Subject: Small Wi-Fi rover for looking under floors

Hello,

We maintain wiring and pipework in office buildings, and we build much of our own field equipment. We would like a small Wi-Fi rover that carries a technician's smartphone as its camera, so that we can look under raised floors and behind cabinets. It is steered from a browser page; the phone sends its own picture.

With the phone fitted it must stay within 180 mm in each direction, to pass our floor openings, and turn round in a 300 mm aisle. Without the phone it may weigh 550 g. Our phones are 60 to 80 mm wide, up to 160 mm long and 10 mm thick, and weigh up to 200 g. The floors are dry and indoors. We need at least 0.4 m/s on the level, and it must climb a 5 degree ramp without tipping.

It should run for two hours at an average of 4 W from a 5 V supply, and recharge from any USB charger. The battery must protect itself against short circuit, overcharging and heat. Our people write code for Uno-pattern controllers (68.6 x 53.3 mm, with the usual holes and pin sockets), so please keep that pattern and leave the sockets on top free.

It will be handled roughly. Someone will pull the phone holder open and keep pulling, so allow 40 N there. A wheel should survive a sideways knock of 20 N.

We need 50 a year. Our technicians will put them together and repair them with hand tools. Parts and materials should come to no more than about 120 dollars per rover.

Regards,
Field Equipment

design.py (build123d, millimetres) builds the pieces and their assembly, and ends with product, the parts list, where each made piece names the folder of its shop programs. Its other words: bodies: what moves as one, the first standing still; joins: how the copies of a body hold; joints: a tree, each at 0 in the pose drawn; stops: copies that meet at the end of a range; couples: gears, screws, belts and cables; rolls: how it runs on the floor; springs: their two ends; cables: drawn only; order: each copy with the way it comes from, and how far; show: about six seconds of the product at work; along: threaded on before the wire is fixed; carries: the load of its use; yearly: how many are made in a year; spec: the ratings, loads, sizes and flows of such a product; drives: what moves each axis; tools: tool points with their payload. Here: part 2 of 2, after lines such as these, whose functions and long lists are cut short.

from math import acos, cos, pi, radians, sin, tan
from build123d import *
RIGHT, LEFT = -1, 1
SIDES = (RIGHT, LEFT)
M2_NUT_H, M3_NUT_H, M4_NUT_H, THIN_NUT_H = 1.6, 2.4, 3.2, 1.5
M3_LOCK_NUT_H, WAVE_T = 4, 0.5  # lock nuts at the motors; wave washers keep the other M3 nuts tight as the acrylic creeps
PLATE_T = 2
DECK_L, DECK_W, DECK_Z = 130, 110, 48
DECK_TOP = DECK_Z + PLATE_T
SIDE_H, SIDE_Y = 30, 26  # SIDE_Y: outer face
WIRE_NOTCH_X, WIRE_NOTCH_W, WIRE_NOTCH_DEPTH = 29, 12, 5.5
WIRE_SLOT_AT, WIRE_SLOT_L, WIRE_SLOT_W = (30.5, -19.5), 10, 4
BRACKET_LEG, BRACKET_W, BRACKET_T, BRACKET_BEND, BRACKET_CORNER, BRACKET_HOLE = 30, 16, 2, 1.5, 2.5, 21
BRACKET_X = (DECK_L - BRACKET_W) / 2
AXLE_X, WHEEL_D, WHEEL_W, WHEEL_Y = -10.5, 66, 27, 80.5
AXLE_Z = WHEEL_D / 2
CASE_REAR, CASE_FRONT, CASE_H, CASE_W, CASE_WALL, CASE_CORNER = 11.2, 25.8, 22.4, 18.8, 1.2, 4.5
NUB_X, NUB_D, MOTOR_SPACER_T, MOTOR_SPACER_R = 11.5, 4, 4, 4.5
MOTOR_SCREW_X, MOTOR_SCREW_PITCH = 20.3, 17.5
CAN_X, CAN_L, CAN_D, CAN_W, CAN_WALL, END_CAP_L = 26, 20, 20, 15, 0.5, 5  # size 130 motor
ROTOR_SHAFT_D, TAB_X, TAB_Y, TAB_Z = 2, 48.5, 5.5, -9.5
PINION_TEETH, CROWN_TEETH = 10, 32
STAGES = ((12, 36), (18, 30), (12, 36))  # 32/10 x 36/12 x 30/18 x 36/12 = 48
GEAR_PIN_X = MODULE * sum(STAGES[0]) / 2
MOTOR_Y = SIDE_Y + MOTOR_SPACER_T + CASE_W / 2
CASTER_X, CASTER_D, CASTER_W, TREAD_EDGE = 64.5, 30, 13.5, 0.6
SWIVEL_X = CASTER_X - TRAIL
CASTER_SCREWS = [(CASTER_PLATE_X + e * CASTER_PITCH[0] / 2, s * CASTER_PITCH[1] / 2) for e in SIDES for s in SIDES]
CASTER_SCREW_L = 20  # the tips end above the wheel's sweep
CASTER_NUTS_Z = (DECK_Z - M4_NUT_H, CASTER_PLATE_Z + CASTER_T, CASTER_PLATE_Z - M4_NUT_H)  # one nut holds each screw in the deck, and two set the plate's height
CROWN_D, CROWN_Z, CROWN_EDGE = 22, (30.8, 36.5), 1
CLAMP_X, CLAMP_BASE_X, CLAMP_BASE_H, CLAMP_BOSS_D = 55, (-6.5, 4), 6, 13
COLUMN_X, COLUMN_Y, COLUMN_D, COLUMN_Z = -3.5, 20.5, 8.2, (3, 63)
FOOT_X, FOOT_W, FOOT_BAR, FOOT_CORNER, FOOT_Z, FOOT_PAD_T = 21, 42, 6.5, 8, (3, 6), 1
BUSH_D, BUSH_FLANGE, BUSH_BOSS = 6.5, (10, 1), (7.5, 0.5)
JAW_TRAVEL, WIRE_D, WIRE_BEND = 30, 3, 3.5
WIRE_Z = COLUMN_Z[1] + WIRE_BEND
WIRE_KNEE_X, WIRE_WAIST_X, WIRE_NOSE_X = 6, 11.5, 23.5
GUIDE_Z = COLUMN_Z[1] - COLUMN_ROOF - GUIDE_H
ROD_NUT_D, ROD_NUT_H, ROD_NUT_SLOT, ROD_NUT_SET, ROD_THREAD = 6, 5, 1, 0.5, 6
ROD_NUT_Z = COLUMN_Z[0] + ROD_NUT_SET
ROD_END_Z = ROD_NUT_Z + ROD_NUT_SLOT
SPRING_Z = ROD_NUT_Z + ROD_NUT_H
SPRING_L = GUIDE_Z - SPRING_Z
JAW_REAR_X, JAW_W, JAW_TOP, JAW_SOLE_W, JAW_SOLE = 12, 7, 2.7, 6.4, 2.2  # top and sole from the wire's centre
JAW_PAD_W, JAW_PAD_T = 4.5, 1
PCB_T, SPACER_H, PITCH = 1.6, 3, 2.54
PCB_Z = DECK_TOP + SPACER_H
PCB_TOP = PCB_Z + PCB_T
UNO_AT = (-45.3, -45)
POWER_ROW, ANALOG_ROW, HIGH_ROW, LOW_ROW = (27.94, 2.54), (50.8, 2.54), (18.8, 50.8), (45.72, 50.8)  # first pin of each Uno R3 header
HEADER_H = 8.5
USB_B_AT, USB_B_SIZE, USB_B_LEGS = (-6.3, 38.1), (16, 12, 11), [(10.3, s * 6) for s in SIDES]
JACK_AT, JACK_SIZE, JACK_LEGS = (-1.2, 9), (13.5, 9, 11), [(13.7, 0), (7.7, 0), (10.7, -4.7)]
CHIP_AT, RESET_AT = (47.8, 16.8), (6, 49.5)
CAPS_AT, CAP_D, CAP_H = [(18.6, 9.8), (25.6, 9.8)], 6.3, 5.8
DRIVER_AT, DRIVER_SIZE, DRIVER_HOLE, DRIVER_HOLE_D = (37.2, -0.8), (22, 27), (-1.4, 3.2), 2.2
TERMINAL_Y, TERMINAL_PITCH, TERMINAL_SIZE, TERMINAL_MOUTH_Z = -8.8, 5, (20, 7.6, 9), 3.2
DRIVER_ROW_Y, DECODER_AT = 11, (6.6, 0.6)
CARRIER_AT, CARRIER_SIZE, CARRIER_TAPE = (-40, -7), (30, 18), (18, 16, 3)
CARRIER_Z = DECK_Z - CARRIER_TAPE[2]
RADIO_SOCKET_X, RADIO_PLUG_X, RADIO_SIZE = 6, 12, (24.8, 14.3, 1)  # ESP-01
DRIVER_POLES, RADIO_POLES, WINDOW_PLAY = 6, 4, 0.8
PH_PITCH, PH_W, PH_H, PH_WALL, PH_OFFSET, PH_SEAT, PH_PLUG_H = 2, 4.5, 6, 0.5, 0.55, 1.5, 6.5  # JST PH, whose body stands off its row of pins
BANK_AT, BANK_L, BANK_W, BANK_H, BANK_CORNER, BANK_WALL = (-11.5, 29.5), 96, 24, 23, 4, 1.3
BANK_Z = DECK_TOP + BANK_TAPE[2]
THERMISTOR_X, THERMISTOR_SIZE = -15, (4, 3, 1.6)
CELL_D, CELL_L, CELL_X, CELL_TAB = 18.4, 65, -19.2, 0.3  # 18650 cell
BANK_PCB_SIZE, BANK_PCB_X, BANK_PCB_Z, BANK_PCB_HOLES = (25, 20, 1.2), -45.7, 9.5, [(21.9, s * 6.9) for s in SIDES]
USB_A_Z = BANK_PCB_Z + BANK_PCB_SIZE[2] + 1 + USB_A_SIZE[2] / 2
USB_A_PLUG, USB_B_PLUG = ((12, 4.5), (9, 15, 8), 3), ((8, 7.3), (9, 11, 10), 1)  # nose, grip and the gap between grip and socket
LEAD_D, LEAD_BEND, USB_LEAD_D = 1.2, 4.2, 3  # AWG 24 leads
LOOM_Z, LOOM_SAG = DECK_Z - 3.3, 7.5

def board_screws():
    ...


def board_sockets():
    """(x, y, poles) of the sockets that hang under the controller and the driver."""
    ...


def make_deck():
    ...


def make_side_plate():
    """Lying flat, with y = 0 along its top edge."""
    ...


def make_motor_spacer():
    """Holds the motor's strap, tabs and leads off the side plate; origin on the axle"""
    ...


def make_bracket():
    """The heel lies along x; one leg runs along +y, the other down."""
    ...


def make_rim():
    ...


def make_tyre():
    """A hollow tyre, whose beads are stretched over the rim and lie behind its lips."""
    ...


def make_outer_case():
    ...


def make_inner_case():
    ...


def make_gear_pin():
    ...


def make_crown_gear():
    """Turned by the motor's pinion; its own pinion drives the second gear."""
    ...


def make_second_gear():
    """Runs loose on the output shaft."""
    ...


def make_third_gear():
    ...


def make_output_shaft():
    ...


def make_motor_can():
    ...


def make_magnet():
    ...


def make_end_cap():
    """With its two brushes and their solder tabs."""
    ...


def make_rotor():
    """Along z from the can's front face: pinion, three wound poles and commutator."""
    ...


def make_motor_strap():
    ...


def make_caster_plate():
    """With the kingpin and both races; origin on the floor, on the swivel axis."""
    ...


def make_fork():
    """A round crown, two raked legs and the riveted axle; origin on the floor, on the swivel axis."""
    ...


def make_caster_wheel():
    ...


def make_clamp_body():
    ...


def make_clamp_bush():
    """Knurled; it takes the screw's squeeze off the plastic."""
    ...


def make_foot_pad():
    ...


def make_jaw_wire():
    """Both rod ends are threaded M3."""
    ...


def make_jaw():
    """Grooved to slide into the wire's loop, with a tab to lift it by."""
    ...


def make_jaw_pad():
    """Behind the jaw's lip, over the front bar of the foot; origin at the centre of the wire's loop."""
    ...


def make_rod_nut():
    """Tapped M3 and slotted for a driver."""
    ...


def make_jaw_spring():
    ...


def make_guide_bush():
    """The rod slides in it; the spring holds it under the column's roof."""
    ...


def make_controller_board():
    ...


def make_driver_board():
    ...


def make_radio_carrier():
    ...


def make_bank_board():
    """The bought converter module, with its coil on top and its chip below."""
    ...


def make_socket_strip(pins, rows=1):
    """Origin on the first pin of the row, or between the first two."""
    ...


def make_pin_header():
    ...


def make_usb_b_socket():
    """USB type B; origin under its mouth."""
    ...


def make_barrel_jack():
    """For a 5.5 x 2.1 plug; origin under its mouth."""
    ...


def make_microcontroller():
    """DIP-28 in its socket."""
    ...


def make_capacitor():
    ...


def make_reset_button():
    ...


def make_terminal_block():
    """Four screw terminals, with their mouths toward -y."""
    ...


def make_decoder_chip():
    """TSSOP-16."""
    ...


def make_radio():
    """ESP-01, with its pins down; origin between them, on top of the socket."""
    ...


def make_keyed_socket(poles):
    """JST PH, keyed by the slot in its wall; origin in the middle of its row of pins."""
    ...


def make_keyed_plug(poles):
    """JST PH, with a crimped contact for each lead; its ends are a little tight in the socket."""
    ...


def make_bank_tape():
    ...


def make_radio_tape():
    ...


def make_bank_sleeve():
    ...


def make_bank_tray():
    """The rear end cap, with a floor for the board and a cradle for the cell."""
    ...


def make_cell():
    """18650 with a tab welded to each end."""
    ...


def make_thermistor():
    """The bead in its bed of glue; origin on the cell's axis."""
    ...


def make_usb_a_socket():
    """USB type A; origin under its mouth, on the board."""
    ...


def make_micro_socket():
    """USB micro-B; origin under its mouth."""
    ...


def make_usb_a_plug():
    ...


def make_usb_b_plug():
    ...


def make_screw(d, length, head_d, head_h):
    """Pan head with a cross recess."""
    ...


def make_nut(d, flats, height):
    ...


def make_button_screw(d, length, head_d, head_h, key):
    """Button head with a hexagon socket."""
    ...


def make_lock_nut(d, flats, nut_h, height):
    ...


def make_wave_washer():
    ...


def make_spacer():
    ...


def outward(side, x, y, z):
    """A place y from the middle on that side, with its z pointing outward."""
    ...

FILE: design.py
def at_motor(side, x=0):
    return outward(side, AXLE_X + x, MOTOR_Y, AXLE_Z)


def on_uno(x, y, z=0):
    return Location((UNO_AT[0] + x, UNO_AT[1] + y, PCB_TOP + z))


def on_driver(x, y, z=0):
    return Location((DRIVER_AT[0] + x, DRIVER_AT[1] + y, PCB_TOP + z))


def on_carrier(x, y=0, z=0):
    """The carrier hangs under the deck with its parts downward."""
    return Location((*CARRIER_AT, CARRIER_Z), (180, 0, 0)) * Location((x, y, PCB_T + z))


def keyed_sockets(poles):
    """The two ends of a loom; each socket faces the floor."""
    hanging = [Location((x, y, PCB_Z), (180, 0, 0)) for x, y, n in board_sockets() if n == poles]
    return hanging if poles == DRIVER_POLES else [on_carrier(RADIO_PLUG_X), *hanging]


def in_bank(x=0, y=0, z=0):
    return Location((BANK_AT[0] + x, BANK_AT[1] + y, BANK_Z + z))


def on_cell(x=0, y=0, z=0):
    """At the thermistor, which lies in the upper right corner of the sleeve."""
    return in_bank(THERMISTOR_X, 0, BANK_H / 2) * Rot(45, 0, 0) * Location((x, y, z))


def on_clamp(x=0, y=0, z=0):
    return Location((CLAMP_X + x, y, DECK_TOP + z))


CORNERS = [(s, e) for s in SIDES for e in (-1, 1)]  # right rear, right front, left rear, left front
MOTOR_SCREWS = [(s, AXLE_Z + e * MOTOR_SCREW_PITCH / 2) for s, e in CORNERS]

if __name__ == "__main__":
    side_plate, bracket, rim, tyre = make_side_plate(), make_bracket(), make_rim(), make_tyre()
    outer_case, inner_case, gear_pin, strap = make_outer_case(), make_inner_case(), make_gear_pin(), make_motor_strap()
    crown, second, third, shaft = make_crown_gear(), make_second_gear(), make_third_gear(), make_output_shaft()
    can, magnet, end_cap, rotor = make_motor_can(), make_magnet(), make_end_cap(), make_rotor()
    rod_nut, spring, guide_bush = make_rod_nut(), make_jaw_spring(), make_guide_bush()
    strip_8, capacitor, spacer = make_socket_strip(8), make_capacitor(), make_spacer()
    driver_socket, driver_plug = make_keyed_socket(DRIVER_POLES), make_keyed_plug(DRIVER_POLES)
    radio_socket, radio_plug = make_keyed_socket(RADIO_POLES), make_keyed_plug(RADIO_POLES)
    m3x6, m3x10, m3x12, m3x40 = (make_screw(3, length, 5.6, 2.4) for length in (6, 10, 12, 40))
    caster_screw, m4_nut = make_button_screw(4, CASTER_SCREW_L, 7.6, 2.2, 2.5), make_nut(4, 7, M4_NUT_H)
    m2x10, tapping = make_screw(2, 10, 4, 1.6), make_screw(2.2, 6.5, 4.2, 1.8)
    m2_nut, m3_nut, thin_nut = make_nut(2, 4, M2_NUT_H), make_nut(3, 5.5, M3_NUT_H), make_nut(3, 5.5, THIN_NUT_H)
    m3_lock_nut = make_lock_nut(3, 5.5, M3_NUT_H, M3_LOCK_NUT_H)
    washer, motor_spacer = make_wave_washer(), make_motor_spacer()
    assembly = Compound(children=[
        Location((0, 0, DECK_Z)) * make_deck(),  # Deck-1
        *[outward(RIGHT, 0, y, DECK_Z) * side_plate for y in (SIDE_Y - PLATE_T, -SIDE_Y)],  # Side plate
        *[Location((e * BRACKET_X, s * SIDE_Y, DECK_Z), (0, 0, 90 - 90 * s)) * bracket for s, e in CORNERS],  # Bracket
        *[Location((e * BRACKET_X, s * (SIDE_Y + BRACKET_HOLE), DECK_TOP)) * m3x10 for s, e in CORNERS],  # Deck screw
        *[Location((e * BRACKET_X, s * (SIDE_Y + BRACKET_HOLE), DECK_Z - BRACKET_T - WAVE_T)) * washer for s, e in CORNERS],  # Deck washer
        *[Location((e * BRACKET_X, s * (SIDE_Y + BRACKET_HOLE), DECK_Z - BRACKET_T - WAVE_T - M3_NUT_H)) * m3_nut for s, e in CORNERS],  # Deck nut
        *[outward(s, -BRACKET_X, SIDE_Y + BRACKET_T, DECK_Z - BRACKET_HOLE) * m3x10 for s in SIDES],  # Rear side screw
        *[outward(s, BRACKET_X, SIDE_Y + BRACKET_T + WAVE_T, DECK_Z - BRACKET_HOLE) * m3x6 for s in SIDES],  # Front side screw
        *[outward(s, e * BRACKET_X, SIDE_Y + BRACKET_T if e > 0 else SIDE_Y - PLATE_T - WAVE_T, DECK_Z - BRACKET_HOLE) * washer for s, e in CORNERS],  # Side washer
        *[outward(s, -BRACKET_X, SIDE_Y - PLATE_T - WAVE_T - M3_NUT_H, DECK_Z - BRACKET_HOLE) * m3_nut for s in SIDES],  # Side nut
        *[outward(s, BRACKET_X, SIDE_Y - PLATE_T - THIN_NUT_H, DECK_Z - BRACKET_HOLE) * thin_nut for s in SIDES],  # Thin nut
        *[outward(RIGHT, AXLE_X, y, AXLE_Z) * motor_spacer for y in (SIDE_Y, -SIDE_Y - MOTOR_SPACER_T)],  # Motor spacer
        *[at_motor(s) * inner_case for s in SIDES],  # Inner gear case
        *[at_motor(s) * outer_case for s in SIDES],  # Outer gear case
        *[at_motor(s, GEAR_PIN_X) * gear_pin for s in SIDES],  # Gear pin
        *[at_motor(s, GEAR_PIN_X) * crown for s in SIDES],  # Crown gear
        *[at_motor(s) * second for s in SIDES],  # Second gear
        *[at_motor(s, GEAR_PIN_X) * third for s in SIDES],  # Third gear
        *[at_motor(s) * shaft for s in SIDES],  # Output shaft
        *[at_motor(s) * can for s in SIDES],  # Motor can
        *[at_motor(s) * Rot(turn, 0, 0) * magnet for s in SIDES for turn in (0, 180)],  # Motor magnet
        *[at_motor(s) * end_cap for s in SIDES],  # Motor end cap
        *[at_motor(s, CAN_X) * Rot(0, 90, 0) * rotor for s in SIDES],  # Motor rotor
        *[at_motor(s) * strap for s in SIDES],  # Motor strap
        *[outward(s, AXLE_X + MOTOR_SCREW_X, MOTOR_Y + CASE_W / 2, z) * m3x40 for s, z in MOTOR_SCREWS],  # Motor screw
        *[outward(-s, AXLE_X + MOTOR_SCREW_X, PLATE_T - SIDE_Y, z) * m3_lock_nut for s, z in MOTOR_SCREWS],  # Motor nut
        *[outward(s, AXLE_X, WHEEL_Y, AXLE_Z) * rim for s in SIDES],  # Rim
        *[outward(s, AXLE_X, WHEEL_Y, AXLE_Z) * tyre for s in SIDES],  # Tyre
        *[Location((x, y, DECK_TOP)) * caster_screw for x, y in CASTER_SCREWS],  # Caster screw
        *[Location((x, y, z)) * m4_nut for z in CASTER_NUTS_Z for x, y in CASTER_SCREWS],  # Caster nut
        Location((SWIVEL_X, 0, 0)) * make_caster_plate(),  # Caster plate-1
        Location((SWIVEL_X, 0, 0)) * make_fork(),  # Caster fork-1
        outward(LEFT, CASTER_X, 0, CASTER_D / 2) * make_caster_wheel(),  # Caster wheel-1
        on_clamp() * make_clamp_body(),  # Clamp body-1
        on_clamp() * make_clamp_bush(),  # Clamp bush-1
        on_clamp(z=FOOT_Z[1]) * make_foot_pad(),  # Foot pad-1
        on_clamp(z=CLAMP_BASE_H + BUSH_BOSS[1]) * m3x12,  # Clamp screw-1
        on_clamp(z=-PLATE_T - WAVE_T) * washer,  # Clamp washer-1
        on_clamp(z=-PLATE_T - WAVE_T - M3_NUT_H) * m3_nut,  # Clamp nut-1
        on_clamp() * make_jaw_wire(),  # Jaw wire-1
        on_clamp(WIRE_NOSE_X, 0, WIRE_Z) * make_jaw(),  # Jaw-1
        on_clamp(WIRE_NOSE_X, 0, WIRE_Z - JAW_SOLE - JAW_PAD_T) * make_jaw_pad(),  # Jaw pad-1
        *[on_clamp(COLUMN_X, s * COLUMN_Y, SPRING_Z) * spring for s in SIDES],  # Jaw spring
        *[on_clamp(COLUMN_X, s * COLUMN_Y, ROD_NUT_Z) * rod_nut for s in SIDES],  # Rod nut
        *[on_clamp(COLUMN_X, s * COLUMN_Y, GUIDE_Z) * guide_bush for s in SIDES],  # Guide bush
        on_uno(0, 0, -PCB_T) * make_controller_board(),  # Controller board-1
        on_uno(*USB_B_AT) * make_usb_b_socket(),  # USB-B socket-1
        on_uno(*JACK_AT) * make_barrel_jack(),  # Barrel jack-1
        on_uno(*CHIP_AT) * make_microcontroller(),  # Microcontroller-1
        on_uno(*RESET_AT) * make_reset_button(),  # Reset button-1
        *[on_uno(*at) * capacitor for at in CAPS_AT],  # Capacitor
        *[on_uno(*at) * strip_8 for at in (POWER_ROW, LOW_ROW)],  # Header 8
        on_uno(*ANALOG_ROW) * make_socket_strip(6),  # Header 6-1
        on_uno(*HIGH_ROW) * make_socket_strip(10),  # Header 10-1
        on_driver(0, 0, -PCB_T) * make_driver_board(),  # Driver board-1
        on_driver(0, TERMINAL_Y) * make_terminal_block(),  # Terminal block-1
        on_driver(0, DRIVER_ROW_Y) * make_pin_header(),  # Pin header-1
        on_driver(*DECODER_AT) * make_decoder_chip(),  # Decoder chip-1
        *[place * driver_socket for place in keyed_sockets(DRIVER_POLES)],  # Driver socket
        *[place * Pos(0, 0, PH_SEAT) * driver_plug for place in keyed_sockets(DRIVER_POLES)],  # Driver plug
        *[Location((x, y, DECK_TOP)) * spacer for x, y in board_screws()],  # Spacer
        *[Location((x, y, PCB_TOP)) * m2x10 for x, y in board_screws()],  # Board screw
        *[Location((x, y, DECK_Z - M2_NUT_H)) * m2_nut for x, y in board_screws()],  # Board nut
        Location((CARRIER_AT[0] - (CARRIER_SIZE[0] - CARRIER_TAPE[0]) / 2 + 0.5, CARRIER_AT[1], CARRIER_Z)) * make_radio_tape(),  # Radio tape-1
        on_carrier(0, 0, -PCB_T) * make_radio_carrier(),  # Radio carrier-1
        on_carrier(RADIO_SOCKET_X, -1.5 * PITCH) * Rot(0, 0, 90) * make_socket_strip(4, 2),  # Module socket-1
        on_carrier(RADIO_SOCKET_X, 0, HEADER_H) * make_radio(),  # Radio module-1
        *[place * radio_socket for place in keyed_sockets(RADIO_POLES)],  # Radio socket
        *[place * Pos(0, 0, PH_SEAT) * radio_plug for place in keyed_sockets(RADIO_POLES)],  # Radio plug
        Location((*BANK_AT, DECK_TOP)) * make_bank_tape(),  # Bank tape-1
        in_bank() * make_bank_sleeve(),  # Bank sleeve-1
        in_bank() * make_bank_tray(),  # Bank tray-1
        in_bank(CELL_X, 0, BANK_H / 2) * Plane.YZ.location * make_cell(),  # Cell-1
        on_cell() * make_thermistor(),  # Thermistor-1
        in_bank(BANK_PCB_X, 0, BANK_PCB_Z) * make_bank_board(),  # Bank board-1
        in_bank(BANK_PCB_X - 1, 0, BANK_PCB_Z + BANK_PCB_SIZE[2]) * make_usb_a_socket(),  # USB-A socket-1
        in_bank(BANK_PCB_X - 1, 0, BANK_PCB_Z) * Rot(180, 0, 0) * make_micro_socket(),  # Charging socket-1
        *[in_bank(BANK_PCB_X + x, y, BANK_PCB_Z + BANK_PCB_SIZE[2]) * tapping for x, y in BANK_PCB_HOLES],  # Bank screw
        in_bank(BANK_PCB_X - 1, 0, USB_A_Z) * make_usb_a_plug(),  # USB-A plug-1
        on_uno(*USB_B_AT, USB_B_SIZE[2] / 2) * make_usb_b_plug(),  # USB-B plug-1
    ])


# ---------------------------------------------------------------- product

def made(name, material, finish, **more):
    return {name: {"folder": name.lower().replace(" ", "_"), "material": material, "finish": finish, **more}}


def bought(name, what, finish, material, grams, **more):
    return {name: {"bought": what, "finish": finish, "material": material, "grams": grams, **more}}


def standard(what, *names):
    return {name: {"bought": what} for name in names}


def copies(name, *numbers):
    return [f"{name}-{n}" for n in numbers]


def put(names, way, travel):
    return {"put": names if isinstance(names, list) else [names], "from": list(way), "travel": travel}


UP, DOWN, AHEAD, BEHIND, TO_LEFT, TO_RIGHT = (0, 0, 1), (0, 0, -1), (1, 0, 0), (-1, 0, 0), (0, 1, 0), (0, -1, 0)
GEAR_MOTOR = "TT gearbox motor 48:1, 3 to 6 V, 1.2 A stalled"
WHEEL = "TT wheel 66 x 27, moulded rim with rubber tyre, for a 5.4 x 3.7 shaft"
CASTER = "swivel castor 30 mm, double ball race, nylon wheel, plate 46 x 30, 10 kg"
BANK_MODULE = "power bank module IP5109, 5 V 2.4 A, with charger, cell protection and thermistor"
USB_LEAD = "USB lead A to B, angled plugs, 3 A"
MOTOR_PARTS = {"Inner gear case": ("#d9a62e plastic", "ABS", 4), "Outer gear case": ("#d9a62e plastic", "ABS", 3), "Gear pin": ("steel", "steel", 0.4),
               "Crown gear": ("white plastic", "acetal (POM)", 0.7), "Second gear": ("white plastic", "acetal (POM)", 0.9),
               "Third gear": ("white plastic", "acetal (POM)", 0.6), "Output shaft": ("white plastic", "acetal (POM)", 1.9),
               "Motor can": ("zinc steel", "steel", 5.5), "Motor magnet": ("dark grey plastic", "ferrite", 2.2), "Motor end cap": ("light grey plastic", "PA6", 1),
               "Motor rotor": ("copper", "steel", 6.5), "Motor strap": ("#d8d8d2 plastic", "PP", 0.5)}
NAMES = {RIGHT: ("right", 1), LEFT: ("left", 2)}
UNO_PARTS = ["USB-B socket-1", "Barrel jack-1", "Microcontroller-1", "Reset button-1", *copies("Capacitor", 1, 2), *copies("Header 8", 1, 2), "Header 6-1", "Header 10-1"]
UNO_SOCKETS = ["Driver socket-1", "Radio socket-2"]
DRIVER_PARTS = ["Terminal block-1", "Pin header-1", "Decoder chip-1"]


def drive_bodies(side):
    name, n = NAMES[side]
    return {f"{name} wheel": [f"Output shaft-{n}", f"Rim-{n}", f"Tyre-{n}"], f"{name} third gear": [f"Third gear-{n}"], f"{name} second gear": [f"Second gear-{n}"],
            f"{name} crown gear": [f"Crown gear-{n}"], f"{name} rotor": [f"Motor rotor-{n}"]}


def drive_joints(side):
    name = NAMES[side][0]
    shafts = (("wheel", 0, TO_LEFT), ("third gear", GEAR_PIN_X, TO_LEFT), ("second gear", 0, TO_LEFT), ("crown gear", GEAR_PIN_X, TO_LEFT), ("rotor", CAN_X, AHEAD))
    return [{"name": f"{name} {what}", "type": "hinge", "on": "frame", "moves": f"{name} {what}", "at": [AXLE_X + x, side * MOTOR_Y, AXLE_Z], "axis": axis} for what, x, axis in shafts]


def drive_couples(side):
    name, n = NAMES[side]
    meshes = (("third gear", "wheel", "Third gear", "Output shaft", -STAGES[2][1] / STAGES[2][0]),
              ("second gear", "third gear", "Second gear", "Third gear", -STAGES[1][1] / STAGES[1][0]),
              ("crown gear", "second gear", "Crown gear", "Second gear", -STAGES[0][1] / STAGES[0][0]),
              ("rotor", "crown gear", "Motor rotor", "Crown gear", side * CROWN_TEETH / PINION_TEETH))
    return [{"follows": f"{name} {a}", "drive": f"{name} {b}", "ratio": ratio, "between": [f"{p}-{n}", f"{q}-{n}"], "unit": True} for a, b, p, q, ratio in meshes]


def side_steps(side):
    """A side plate with its motor and brackets goes under the deck; then its wheel goes on."""
    name, n = NAMES[side]
    pair, out, inward = (2 * n - 1, 2 * n), (0, side, 0), (0, -side, 0)
    motor = [f"{part}-{n}" for part in MOTOR_PARTS if part != "Motor magnet"] + copies("Motor magnet", *pair)
    return [{"group": f"{name} side", "steps": [
                {"put": [f"Side plate-{n}"]}, put(copies("Bracket", *pair), out, 20), put(f"Side washer-{pair[1]}", out, 15),
                put([f"Rear side screw-{n}", f"Front side screw-{n}"], out, 40), put(f"Side washer-{pair[0]}", inward, 15), put([f"Side nut-{n}", f"Thin nut-{n}"], inward, 15),
                put(f"Motor spacer-{n}", out, 10), put(motor, out, 30), put(copies("Motor screw", *pair), out, 45), put(copies("Motor nut", *pair), inward, 25)]},
            put(f"@{name} side", DOWN, 60), put(copies("Deck screw", *pair), UP, 20), put(copies("Deck washer", *pair), DOWN, 35), put(copies("Deck nut", *pair), DOWN, 35),
            put([f"Rim-{n}", f"Tyre-{n}"], out, 25)]


def lead(colour, *way, d=LEAD_D):
    return {"d": d, "finish": f"{colour} rubber", "through": [["frame", list(point), list(heading)] for point, heading in way]}


def loom(*colours):
    """A lead for each pole, from pole 1 on, that hangs from plug to plug under the deck."""
    leads = []
    for k, colour in enumerate(colours):
        pole = Pos(PH_OFFSET, (k - (len(colours) - 1) / 2) * PH_PITCH, PH_SEAT + PH_PLUG_H)
        start, end = ((place * pole).position for place in keyed_sockets(len(colours)))
        way = Vector(end.X - start.X, end.Y - start.Y).normalized()
        low = lambda point, drop=0: Vector(point.X, point.Y, min(start.Z, end.Z) - drop)
        down, up = ([(low(point), heading)] if point.Z > low(point).Z + 1 else [] for point, heading in ((start, DOWN), (end, UP)))
        leads.append(lead(colour, (start, DOWN), *down, (low(start, LOOM_SAG) + way * LOOM_SAG, way), (low(end, LOOM_SAG) - way * LOOM_SAG, way), *up, (end, UP)))
    return leads


def motor_lead(colour, side, tab, pole):
    """From the upper (1) or lower (-1) tab, through the notch in the side plate and the slot in the deck, to a terminal."""
    start, inward = Vector(AXLE_X + TAB_X, side * (MOTOR_Y + TAB_Z + 0.6), AXLE_Z + tab * TAB_Y), (0, -side, 0)
    notch_x, (x, y) = WIRE_NOTCH_X - 0.4 + tab, (WIRE_SLOT_AT[0] + 1.9 * (pole - 1.5), WIRE_SLOT_AT[1])
    end = on_driver((pole - 1.5) * TERMINAL_PITCH, TERMINAL_Y - TERMINAL_SIZE[1] / 2, TERMINAL_MOUTH_Z).position
    way = [(start, BEHIND)] if tab > 0 else [(start, (-1, -side * 0.6, -0.3)), ((notch_x, side * (SIDE_Y + 2.2), AXLE_Z + 1), UP), ((notch_x, side * (SIDE_Y + 2.2), LOOM_Z - LEAD_BEND), UP)]
    way.append(((notch_x, side * (SIDE_Y - PLATE_T), LOOM_Z), inward))
    if side == LEFT:  # across under the deck, between the driver's plug and its nut
        lane = DRIVER_AT[0] - 4.2 + 0.7 * tab
        way += [((lane, 10, LOOM_Z), inward), ((lane, -7, LOOM_Z), inward), ((x, y + LEAD_BEND + 1, LOOM_Z), inward)]
    return lead(colour, *way, ((x, y, DECK_TOP), UP), (end, TO_LEFT), (end + (0, 3, 0), TO_LEFT))


def cell_leads():
    pad = lambda side: in_bank(BANK_PCB_X + BANK_PCB_SIZE[0] - 3.5, side * 2.5, BANK_PCB_Z + BANK_PCB_SIZE[2]).position
    corner = lambda x: in_bank(x, 7.5, BANK_H / 2 + 7.5).position
    return [lead("red", (in_bank(CELL_X - CELL_TAB, -1, BANK_H / 2 + 6).position, BEHIND), (pad(RIGHT), DOWN)),
            lead("black", (corner(CELL_X + CELL_L), BEHIND), (corner(CELL_X + 1), BEHIND), (pad(LEFT), DOWN))]


def thermistor_leads():
    return [lead("black", (on_cell(-THERMISTOR_SIZE[0] / 2, s * 0.5, CELL_D / 2 + 0.8).position, BEHIND),
                 (in_bank(BANK_PCB_X + 16.5 + s, -4.5, BANK_PCB_Z + BANK_PCB_SIZE[2]).position, DOWN), d=0.6) for s in SIDES]


def usb_lead():
    """A loop behind the deck's rear edge."""
    side_of = lambda mouth, plug: mouth.position + (-plug[2] - plug[1][0] / 2, plug[1][1] / 2, 0)
    start, end = side_of(in_bank(BANK_PCB_X - 1, 0, USB_A_Z), USB_A_PLUG), side_of(on_uno(*USB_B_AT, USB_B_SIZE[2] / 2), USB_B_PLUG)
    return lead("black", (start, TO_LEFT), (start + (-1, 11, -11), DOWN), (start + (-2, 0, -22), TO_RIGHT), (start + (-1, -18, -13), (0.3, -1, 0.8)), (end, TO_RIGHT), d=USB_LEAD_D)


product = {
    "name": "Wi-Fi FPV camera rover",
    "yearly": 50,
    "pieces": {
        **made("Deck", "acrylic", "clear"),
        **made("Side plate", "acrylic", "clear"),
        **made("Motor spacer", "acrylic", "clear"),
        **made("Bracket", "steel DC01", "zinc steel"),
        **made("Clamp body", "PA12", "#2a2a2a plastic"),
        **made("Clamp bush", "brass C360", "brass"),
        **made("Foot pad", "rubber EPDM", "#bdbdb8 rubber"),
        **made("Jaw wire", "stainless steel 304", "stainless steel", threads=[
            {"male": True, "d": WIRE_D, "pitch": 0.5, "from": [COLUMN_X, s * COLUMN_Y, ROD_END_Z], "to": [COLUMN_X, s * COLUMN_Y, ROD_END_Z + ROD_THREAD]} for s in SIDES]),
        **made("Jaw", "PA12", "#2a2a2a plastic"),
        **made("Jaw pad", "rubber EPDM", "#8c8c88 rubber"),
        **made("Jaw spring", "spring steel", "steel"),
        **made("Rod nut", "brass C360", "brass", threads=[{"male": False, "d": WIRE_D, "pitch": 0.5, "from": [0, 0, 0], "to": [0, 0, ROD_NUT_H]}]),
        **made("Guide bush", "acetal (POM)", "#2a2a2a plastic"),
        **made("Controller board", "FR4", "#3c5aa0 plastic"),
        **made("Driver board", "FR4", "#c03c32 plastic"),
        **made("Radio carrier", "FR4", "#2e7d46 plastic"),
        **made("Bank sleeve", "PA12", "#8a877e plastic"),
        **made("Bank tray", "PA12", "#8a877e plastic"),
        **made("Bank tape", "foam", "grey foam"),
        **made("Radio tape", "foam", "grey foam"),
        **{name: {"bought": GEAR_MOTOR, "finish": finish, "material": material, "grams": grams} for name, (finish, material, grams) in MOTOR_PARTS.items()},
        **bought("Rim", WHEEL, "#d9a62e plastic", "ABS", 12.5),
        **bought("Tyre", WHEEL, "black rubber", "rubber NR", 21.5),
        **bought("Caster plate", CASTER, "blackened steel", "steel", 20),
        **bought("Caster fork", CASTER, "blackened steel", "steel", 17),
        **bought("Caster wheel", CASTER, "#2c2c2a plastic", "PA6", 10.5),
        **bought("USB-B socket", "USB-B receptacle, right angle", "nickel", "steel", 3.5),
        **bought("Barrel jack", "DC barrel socket 5.5 x 2.1 for boards", "black plastic", "PBT-GF30", 1.5),
        **bought("Microcontroller", "ATmega328P-PU in a DIP-28 socket", "black plastic", "epoxy", 3.5),
        **bought("Reset button", "tactile switch 5.2 x 5.2", "#8a6a4a plastic", "PA6", 0.2),
        **bought("Capacitor", "electrolytic capacitor 47 uF 25 V", "aluminium", "aluminium", 0.4),
        **bought("Header 6", "socket strip 1 x 6, 2.54 pitch, 3 A", "black plastic", "PBT-GF30", 0.5),
        **bought("Header 8", "socket strip 1 x 8, 2.54 pitch, 3 A", "black plastic", "PBT-GF30", 0.7),
        **bought("Header 10", "socket strip 1 x 10, 2.54 pitch, 3 A", "black plastic", "PBT-GF30", 0.9),
        **bought("Terminal block", "screw terminal block, 4 poles, 5.0 pitch, 10 A", "#2b3f86 plastic", "PA6", 3.5),
        **bought("Pin header", "pin header 1 x 6, 2.54 pitch, 3 A", "black plastic", "PBT-GF30", 0.4),
        **bought("Decoder chip", "74HC139PW dual 2-to-4 decoder, 2 to 6 V", "black plastic", "epoxy", 0.1),
        **bought("Driver socket", "JST PH header B6B-PH-K, 2 A", "white plastic", "PA6", 0.3),
        **bought("Driver plug", "JST PH plug PHR-6 with crimp contacts, 2 A", "white plastic", "PA6", 0.3),
        **bought("Module socket", "socket strip 2 x 4, 2.54 pitch", "black plastic", "PBT-GF30", 0.7),
        **bought("Radio module", "ESP-01 Wi-Fi module 3.3 V 0.3 A", "#1c1c24 plastic", "FR4", 1.5),
        **bought("Radio socket", "JST PH header B4B-PH-K", "white plastic", "PA6", 0.2),
        **bought("Radio plug", "JST PH plug PHR-4 with crimp contacts", "white plastic", "PA6", 0.2),
        **bought("Cell", "18650 lithium-ion cell 3.6 V 2600 mAh with tabs", "#3f7fbf plastic", "steel", 45),
        **bought("Thermistor", "NTC thermistor 100 k, on two leads", "black plastic", "epoxy", 0.05),
        **bought("Bank board", BANK_MODULE, "#2e7d46 plastic", "FR4", 2),
        **bought("USB-A socket", BANK_MODULE, "nickel", "steel", 1.8),
        **bought("Charging socket", BANK_MODULE, "nickel", "steel", 0.3),
        **bought("USB-A plug", USB_LEAD, "dark grey plastic", "PVC", 3.5),
        **bought("USB-B plug", USB_LEAD, "dark grey plastic", "PVC", 3.5),
        **bought("Spacer", "nylon spacer 2.2 x 4.5 x 3", "white plastic", "PA6", 0.04),
        **bought("Motor screw", "pan head machine screw DIN 7985, M3 x 40", "zinc steel", "steel", 2.3,
                 threads=[{"male": True, "d": 3, "pitch": 0.5, "from": [0, 0, 0], "to": [0, 0, -40]}]),
        "Caster screw": {"bought": f"ISO7380 M4x{CASTER_SCREW_L}", "finish": "zinc steel"},
        **standard("ISO4032 M4", "Caster nut"),
        **standard("ISO7045 M3x6", "Front side screw"),  # short, with a thin nut, to clear the caster wheel
        **standard("ISO4035 M3", "Thin nut"),
        **standard("ISO7045 M3x10", "Deck screw", "Rear side screw"),
        **standard("ISO7045 M3x12", "Clamp screw"),
        **standard("ISO7045 M2x10", "Board screw"),
        **standard("TAPPING 2.2x6.5", "Bank screw"),
        **standard("ISO4032 M3", "Deck nut", "Side nut", "Clamp nut"),
        **standard("ISO10511 M3", "Motor nut"),
        **standard("DIN137 M3", "Deck washer", "Side washer", "Clamp washer"),
        **standard("ISO4032 M2", "Board nut"),
    },
    "bodies": {
        "frame": ["Deck-1"], **drive_bodies(RIGHT), **drive_bodies(LEFT),
        "caster fork": ["Caster fork-1"],
        "caster wheel": ["Caster wheel-1"],
        "jaw": ["Jaw wire-1", "Jaw-1", "Jaw pad-1", *copies("Rod nut", 1, 2)],
    },
    "joins": [
        *[[f"Rim-{n}", f"Output shaft-{n}", "press"] for n in (1, 2)],
        ["Clamp bush-1", "Clamp body-1", "press"], ["Foot pad-1", "Clamp body-1", "glue"], ["Jaw-1", "Jaw wire-1", "glue"], ["Jaw pad-1", "Jaw-1", "glue"],
        *[[name, "Jaw wire-1", "glue"] for name in copies("Rod nut", 1, 2)],  # thread locker
        *[[name, "Controller board-1", "solder"] for name in UNO_PARTS + UNO_SOCKETS],
        *[[name, "Driver board-1", "solder"] for name in [*DRIVER_PARTS, "Driver socket-2"]],
        ["Module socket-1", "Radio carrier-1", "solder"], ["Radio socket-1", "Radio carrier-1", "solder"],
        # The two foam tapes are self-adhesive, and the cell lies in a bead of silicone
        ["Radio tape-1", "Deck-1", "glue"], ["Radio carrier-1", "Radio tape-1", "glue"],
        ["USB-A socket-1", "Bank board-1", "solder"], ["Charging socket-1", "Bank board-1", "solder"],
        ["Cell-1", "Bank tray-1", "glue"], ["Thermistor-1", "Cell-1", "glue"], ["Bank tray-1", "Bank sleeve-1", "snap"], ["Bank tape-1", "Deck-1", "glue"], ["Bank sleeve-1", "Bank tape-1", "glue"],
        # Plugs are held by the springs of their contacts, and pull out by hand
        ["Radio module-1", "Module socket-1", "press"], *[[f"{kind} plug-{n}", f"{kind} socket-{n}", "press"] for kind in ("Driver", "Radio") for n in (1, 2)],
        ["USB-A plug-1", "USB-A socket-1", "press"], ["USB-B plug-1", "USB-B socket-1", "press"],
    ],
    "joints": [
        *drive_joints(RIGHT), *drive_joints(LEFT),
        {"name": "caster swivel", "type": "hinge", "on": "frame", "moves": "caster fork", "at": [SWIVEL_X, 0, CROWN_Z[1]], "axis": UP},
        {"name": "caster wheel", "type": "hinge", "on": "caster fork", "moves": "caster wheel", "at": [CASTER_X, 0, CASTER_D / 2], "axis": TO_LEFT},
        {"name": "jaw", "type": "slide", "on": "frame", "moves": "jaw", "at": [CLAMP_X + COLUMN_X, -COLUMN_Y, DECK_TOP + COLUMN_Z[1]], "axis": UP, "range": [0, JAW_TRAVEL]},
    ],

    "stops": [{"joint": "jaw", "at": 0, "between": ["Jaw wire-1", "Clamp body-1"]}, {"joint": "jaw", "at": JAW_TRAVEL, "between": ["Rod nut-1", "Clamp body-1"]}],
    "springs": [{"copy": f"Jaw spring-{NAMES[s][1]}", "from": ["jaw", [CLAMP_X + COLUMN_X, s * COLUMN_Y, DECK_TOP + SPRING_Z]],
                 "to": ["frame", [CLAMP_X + COLUMN_X, s * COLUMN_Y, DECK_TOP + SPRING_Z + SPRING_L]]} for s in SIDES],
    "couples": drive_couples(RIGHT) + drive_couples(LEFT),
    "drives": [{"joint": f"{name} wheel", "by": [f"Motor can-{n}", f"Motor rotor-{n}"], "rated": 0.03, "peak": 0.06, "speed": 870} for name, n in NAMES.values()],
    "tools": [{"on": "Clamp body-1", "at": [CLAMP_X + JAW_REAR_X + 4, 0, DECK_TOP + 44], "payload_kg": 0.2}],  # the middle of a phone, held between the two pads, behind the jaw's lip
    "rolls": {"along": AHEAD, "wheels": [["right wheel", "Tyre-1"], ["left wheel", "Tyre-2"], ["caster wheel", "Caster wheel-1"]]},
    "carries": [{"on": ["Foot pad-1"], "newtons": 2}],
    # 3.6 V, 2.6 Ah: the cell, by its two leads, to the bank's converter, which cuts out on a short, a flat cell or, by the thermistor, a hot one.
    # 5 V, 2.4 A: the converter, by the USB lead and a 2.5 A fuse, to the controller, and by the six-pole loom to the driver and its 2 A polyfuse.
    #   A stalled motor takes 0.97 A through its bridge of four 4 A MOSFETs, so the peak is 2 x 0.97 + 0.3 (radio) + 0.03 (logic) = 2.27 A.
    #   A motor coasts to rest before it is reversed.
    # 7 to 12 V, 0.5 A: the barrel jack, for the bench, by a polyfuse, a diode and a regulator to the 5 V rail; it switches the USB supply off.
    # 3.3 V, 0.8 A: the controller's regulator, by the four-pole loom, to the radio, which takes 0.3 A in bursts.
    # Right motor: pins 5 and 6, first bridge, terminals 1 and 2. Left motor: pins 9 and 10, second bridge, terminals 3 and 4.
    #   At full duty the stall current gives the peak of 0.06 N m, and half of it the rated torque. A shunt in the driver's return tells pin A0 of a stall.
    # Radio: pin 2 sends through the divider, pin 3 receives. There is no brake, encoder or stop button: the USB plug is pulled.
    # Both looms hang between the side plates and end in keyed plugs
    "cables": [
        *cell_leads(), *thermistor_leads(), usb_lead(),
        *loom("yellow", "green", "red", "blue", "white", "black"), *loom("yellow", "green", "black", "red"),
        motor_lead("black", RIGHT, -1, 0), motor_lead("red", RIGHT, 1, 1), motor_lead("black", LEFT, -1, 2), motor_lead("red", LEFT, 1, 3),
    ],
    "order": [
        {"put": ["Deck-1"]},
        put(copies("Caster screw", 1, 2, 3, 4), UP, 30), put(copies("Caster nut", 1, 2, 3, 4), DOWN, 25), put(copies("Caster nut", 5, 6, 7, 8), DOWN, 20),
        put(copies("Spacer", 1, 2, 3, 4, 5), UP, 10),
        {"group": "controller", "steps": [{"put": ["Controller board-1"]}, *[put(name, UP, 15) for name in UNO_PARTS], put(UNO_SOCKETS, DOWN, 12)]}, put("@controller", UP, 25),
        {"group": "driver", "steps": [{"put": ["Driver board-1"]}, put(DRIVER_PARTS, UP, 15), put("Driver socket-2", DOWN, 12)]}, put("@driver", UP, 90),
        put(copies("Board screw", 1, 2, 3, 4, 5), UP, 25), put(copies("Board nut", 1, 2, 3, 4, 5), DOWN, 25),
        {"group": "radio", "steps": [{"put": ["Radio carrier-1"]}, put(["Module socket-1", "Radio socket-1"], DOWN, 12), put("Radio module-1", DOWN, 12), put("Radio tape-1", UP, 8)]},
        put("@radio", DOWN, 25), put(copies("Radio plug", 1, 2) + copies("Driver plug", 1, 2), DOWN, 20),
        {"group": "clamp", "steps": [
            {"put": ["Clamp body-1"]}, put("Clamp bush-1", UP, 12), put("Foot pad-1", UP, 10),
            {"group": "jaw", "steps": [{"put": ["Jaw wire-1"]}, put("Jaw-1", BEHIND, 35), put("Jaw pad-1", DOWN, 10)]}, put("@jaw", UP, 65),
            put(copies("Guide bush", 1, 2), DOWN, 65), put(copies("Jaw spring", 1, 2), DOWN, 65), put(copies("Rod nut", 1, 2), DOWN, 15)]},
        put("@clamp", UP, 20), put("Clamp screw-1", UP, 20), put("Clamp washer-1", DOWN, 25), put("Clamp nut-1", DOWN, 25),
        put(["Caster plate-1", "Caster fork-1", "Caster wheel-1"], DOWN, 25), put(copies("Caster nut", 9, 10, 11, 12), DOWN, 40),
        *side_steps(RIGHT), *side_steps(LEFT),
        {"group": "bank", "steps": [
            {"put": ["Bank tray-1"]}, {"put": ["Bank board-1", "USB-A socket-1", "Charging socket-1"], "path": [[8, 0, 0], [0, 0, 20]]},
            put(copies("Bank screw", 1, 2), UP, 20), put("Cell-1", UP, 25), put("Thermistor-1", (0, -1, 1), 10), put("Bank sleeve-1", AHEAD, 95), put("Bank tape-1", DOWN, 5)]},
        put("@bank", UP, 30), put("USB-A plug-1", BEHIND, 20), put("USB-B plug-1", BEHIND, 25),
    ],
    "show": [
        {"move": {"jaw": JAW_TRAVEL}, "seconds": 0.8}, {"move": {"jaw": 0}, "seconds": 0.5},
        {"move": {"caster swivel": 180}, "seconds": 0.7}, {"move": {"roll": 300}, "seconds": 1.7},
        {"move": {"caster swivel": 0}, "seconds": 0.7}, {"move": {"roll": 0}, "seconds": 1.7},
    ],
    "spec": {"grams": 455, "volts": 5, "watts": 4, "run_hours": 2, "loads": [{"joint": "jaw", "newtons": 40}]},
}
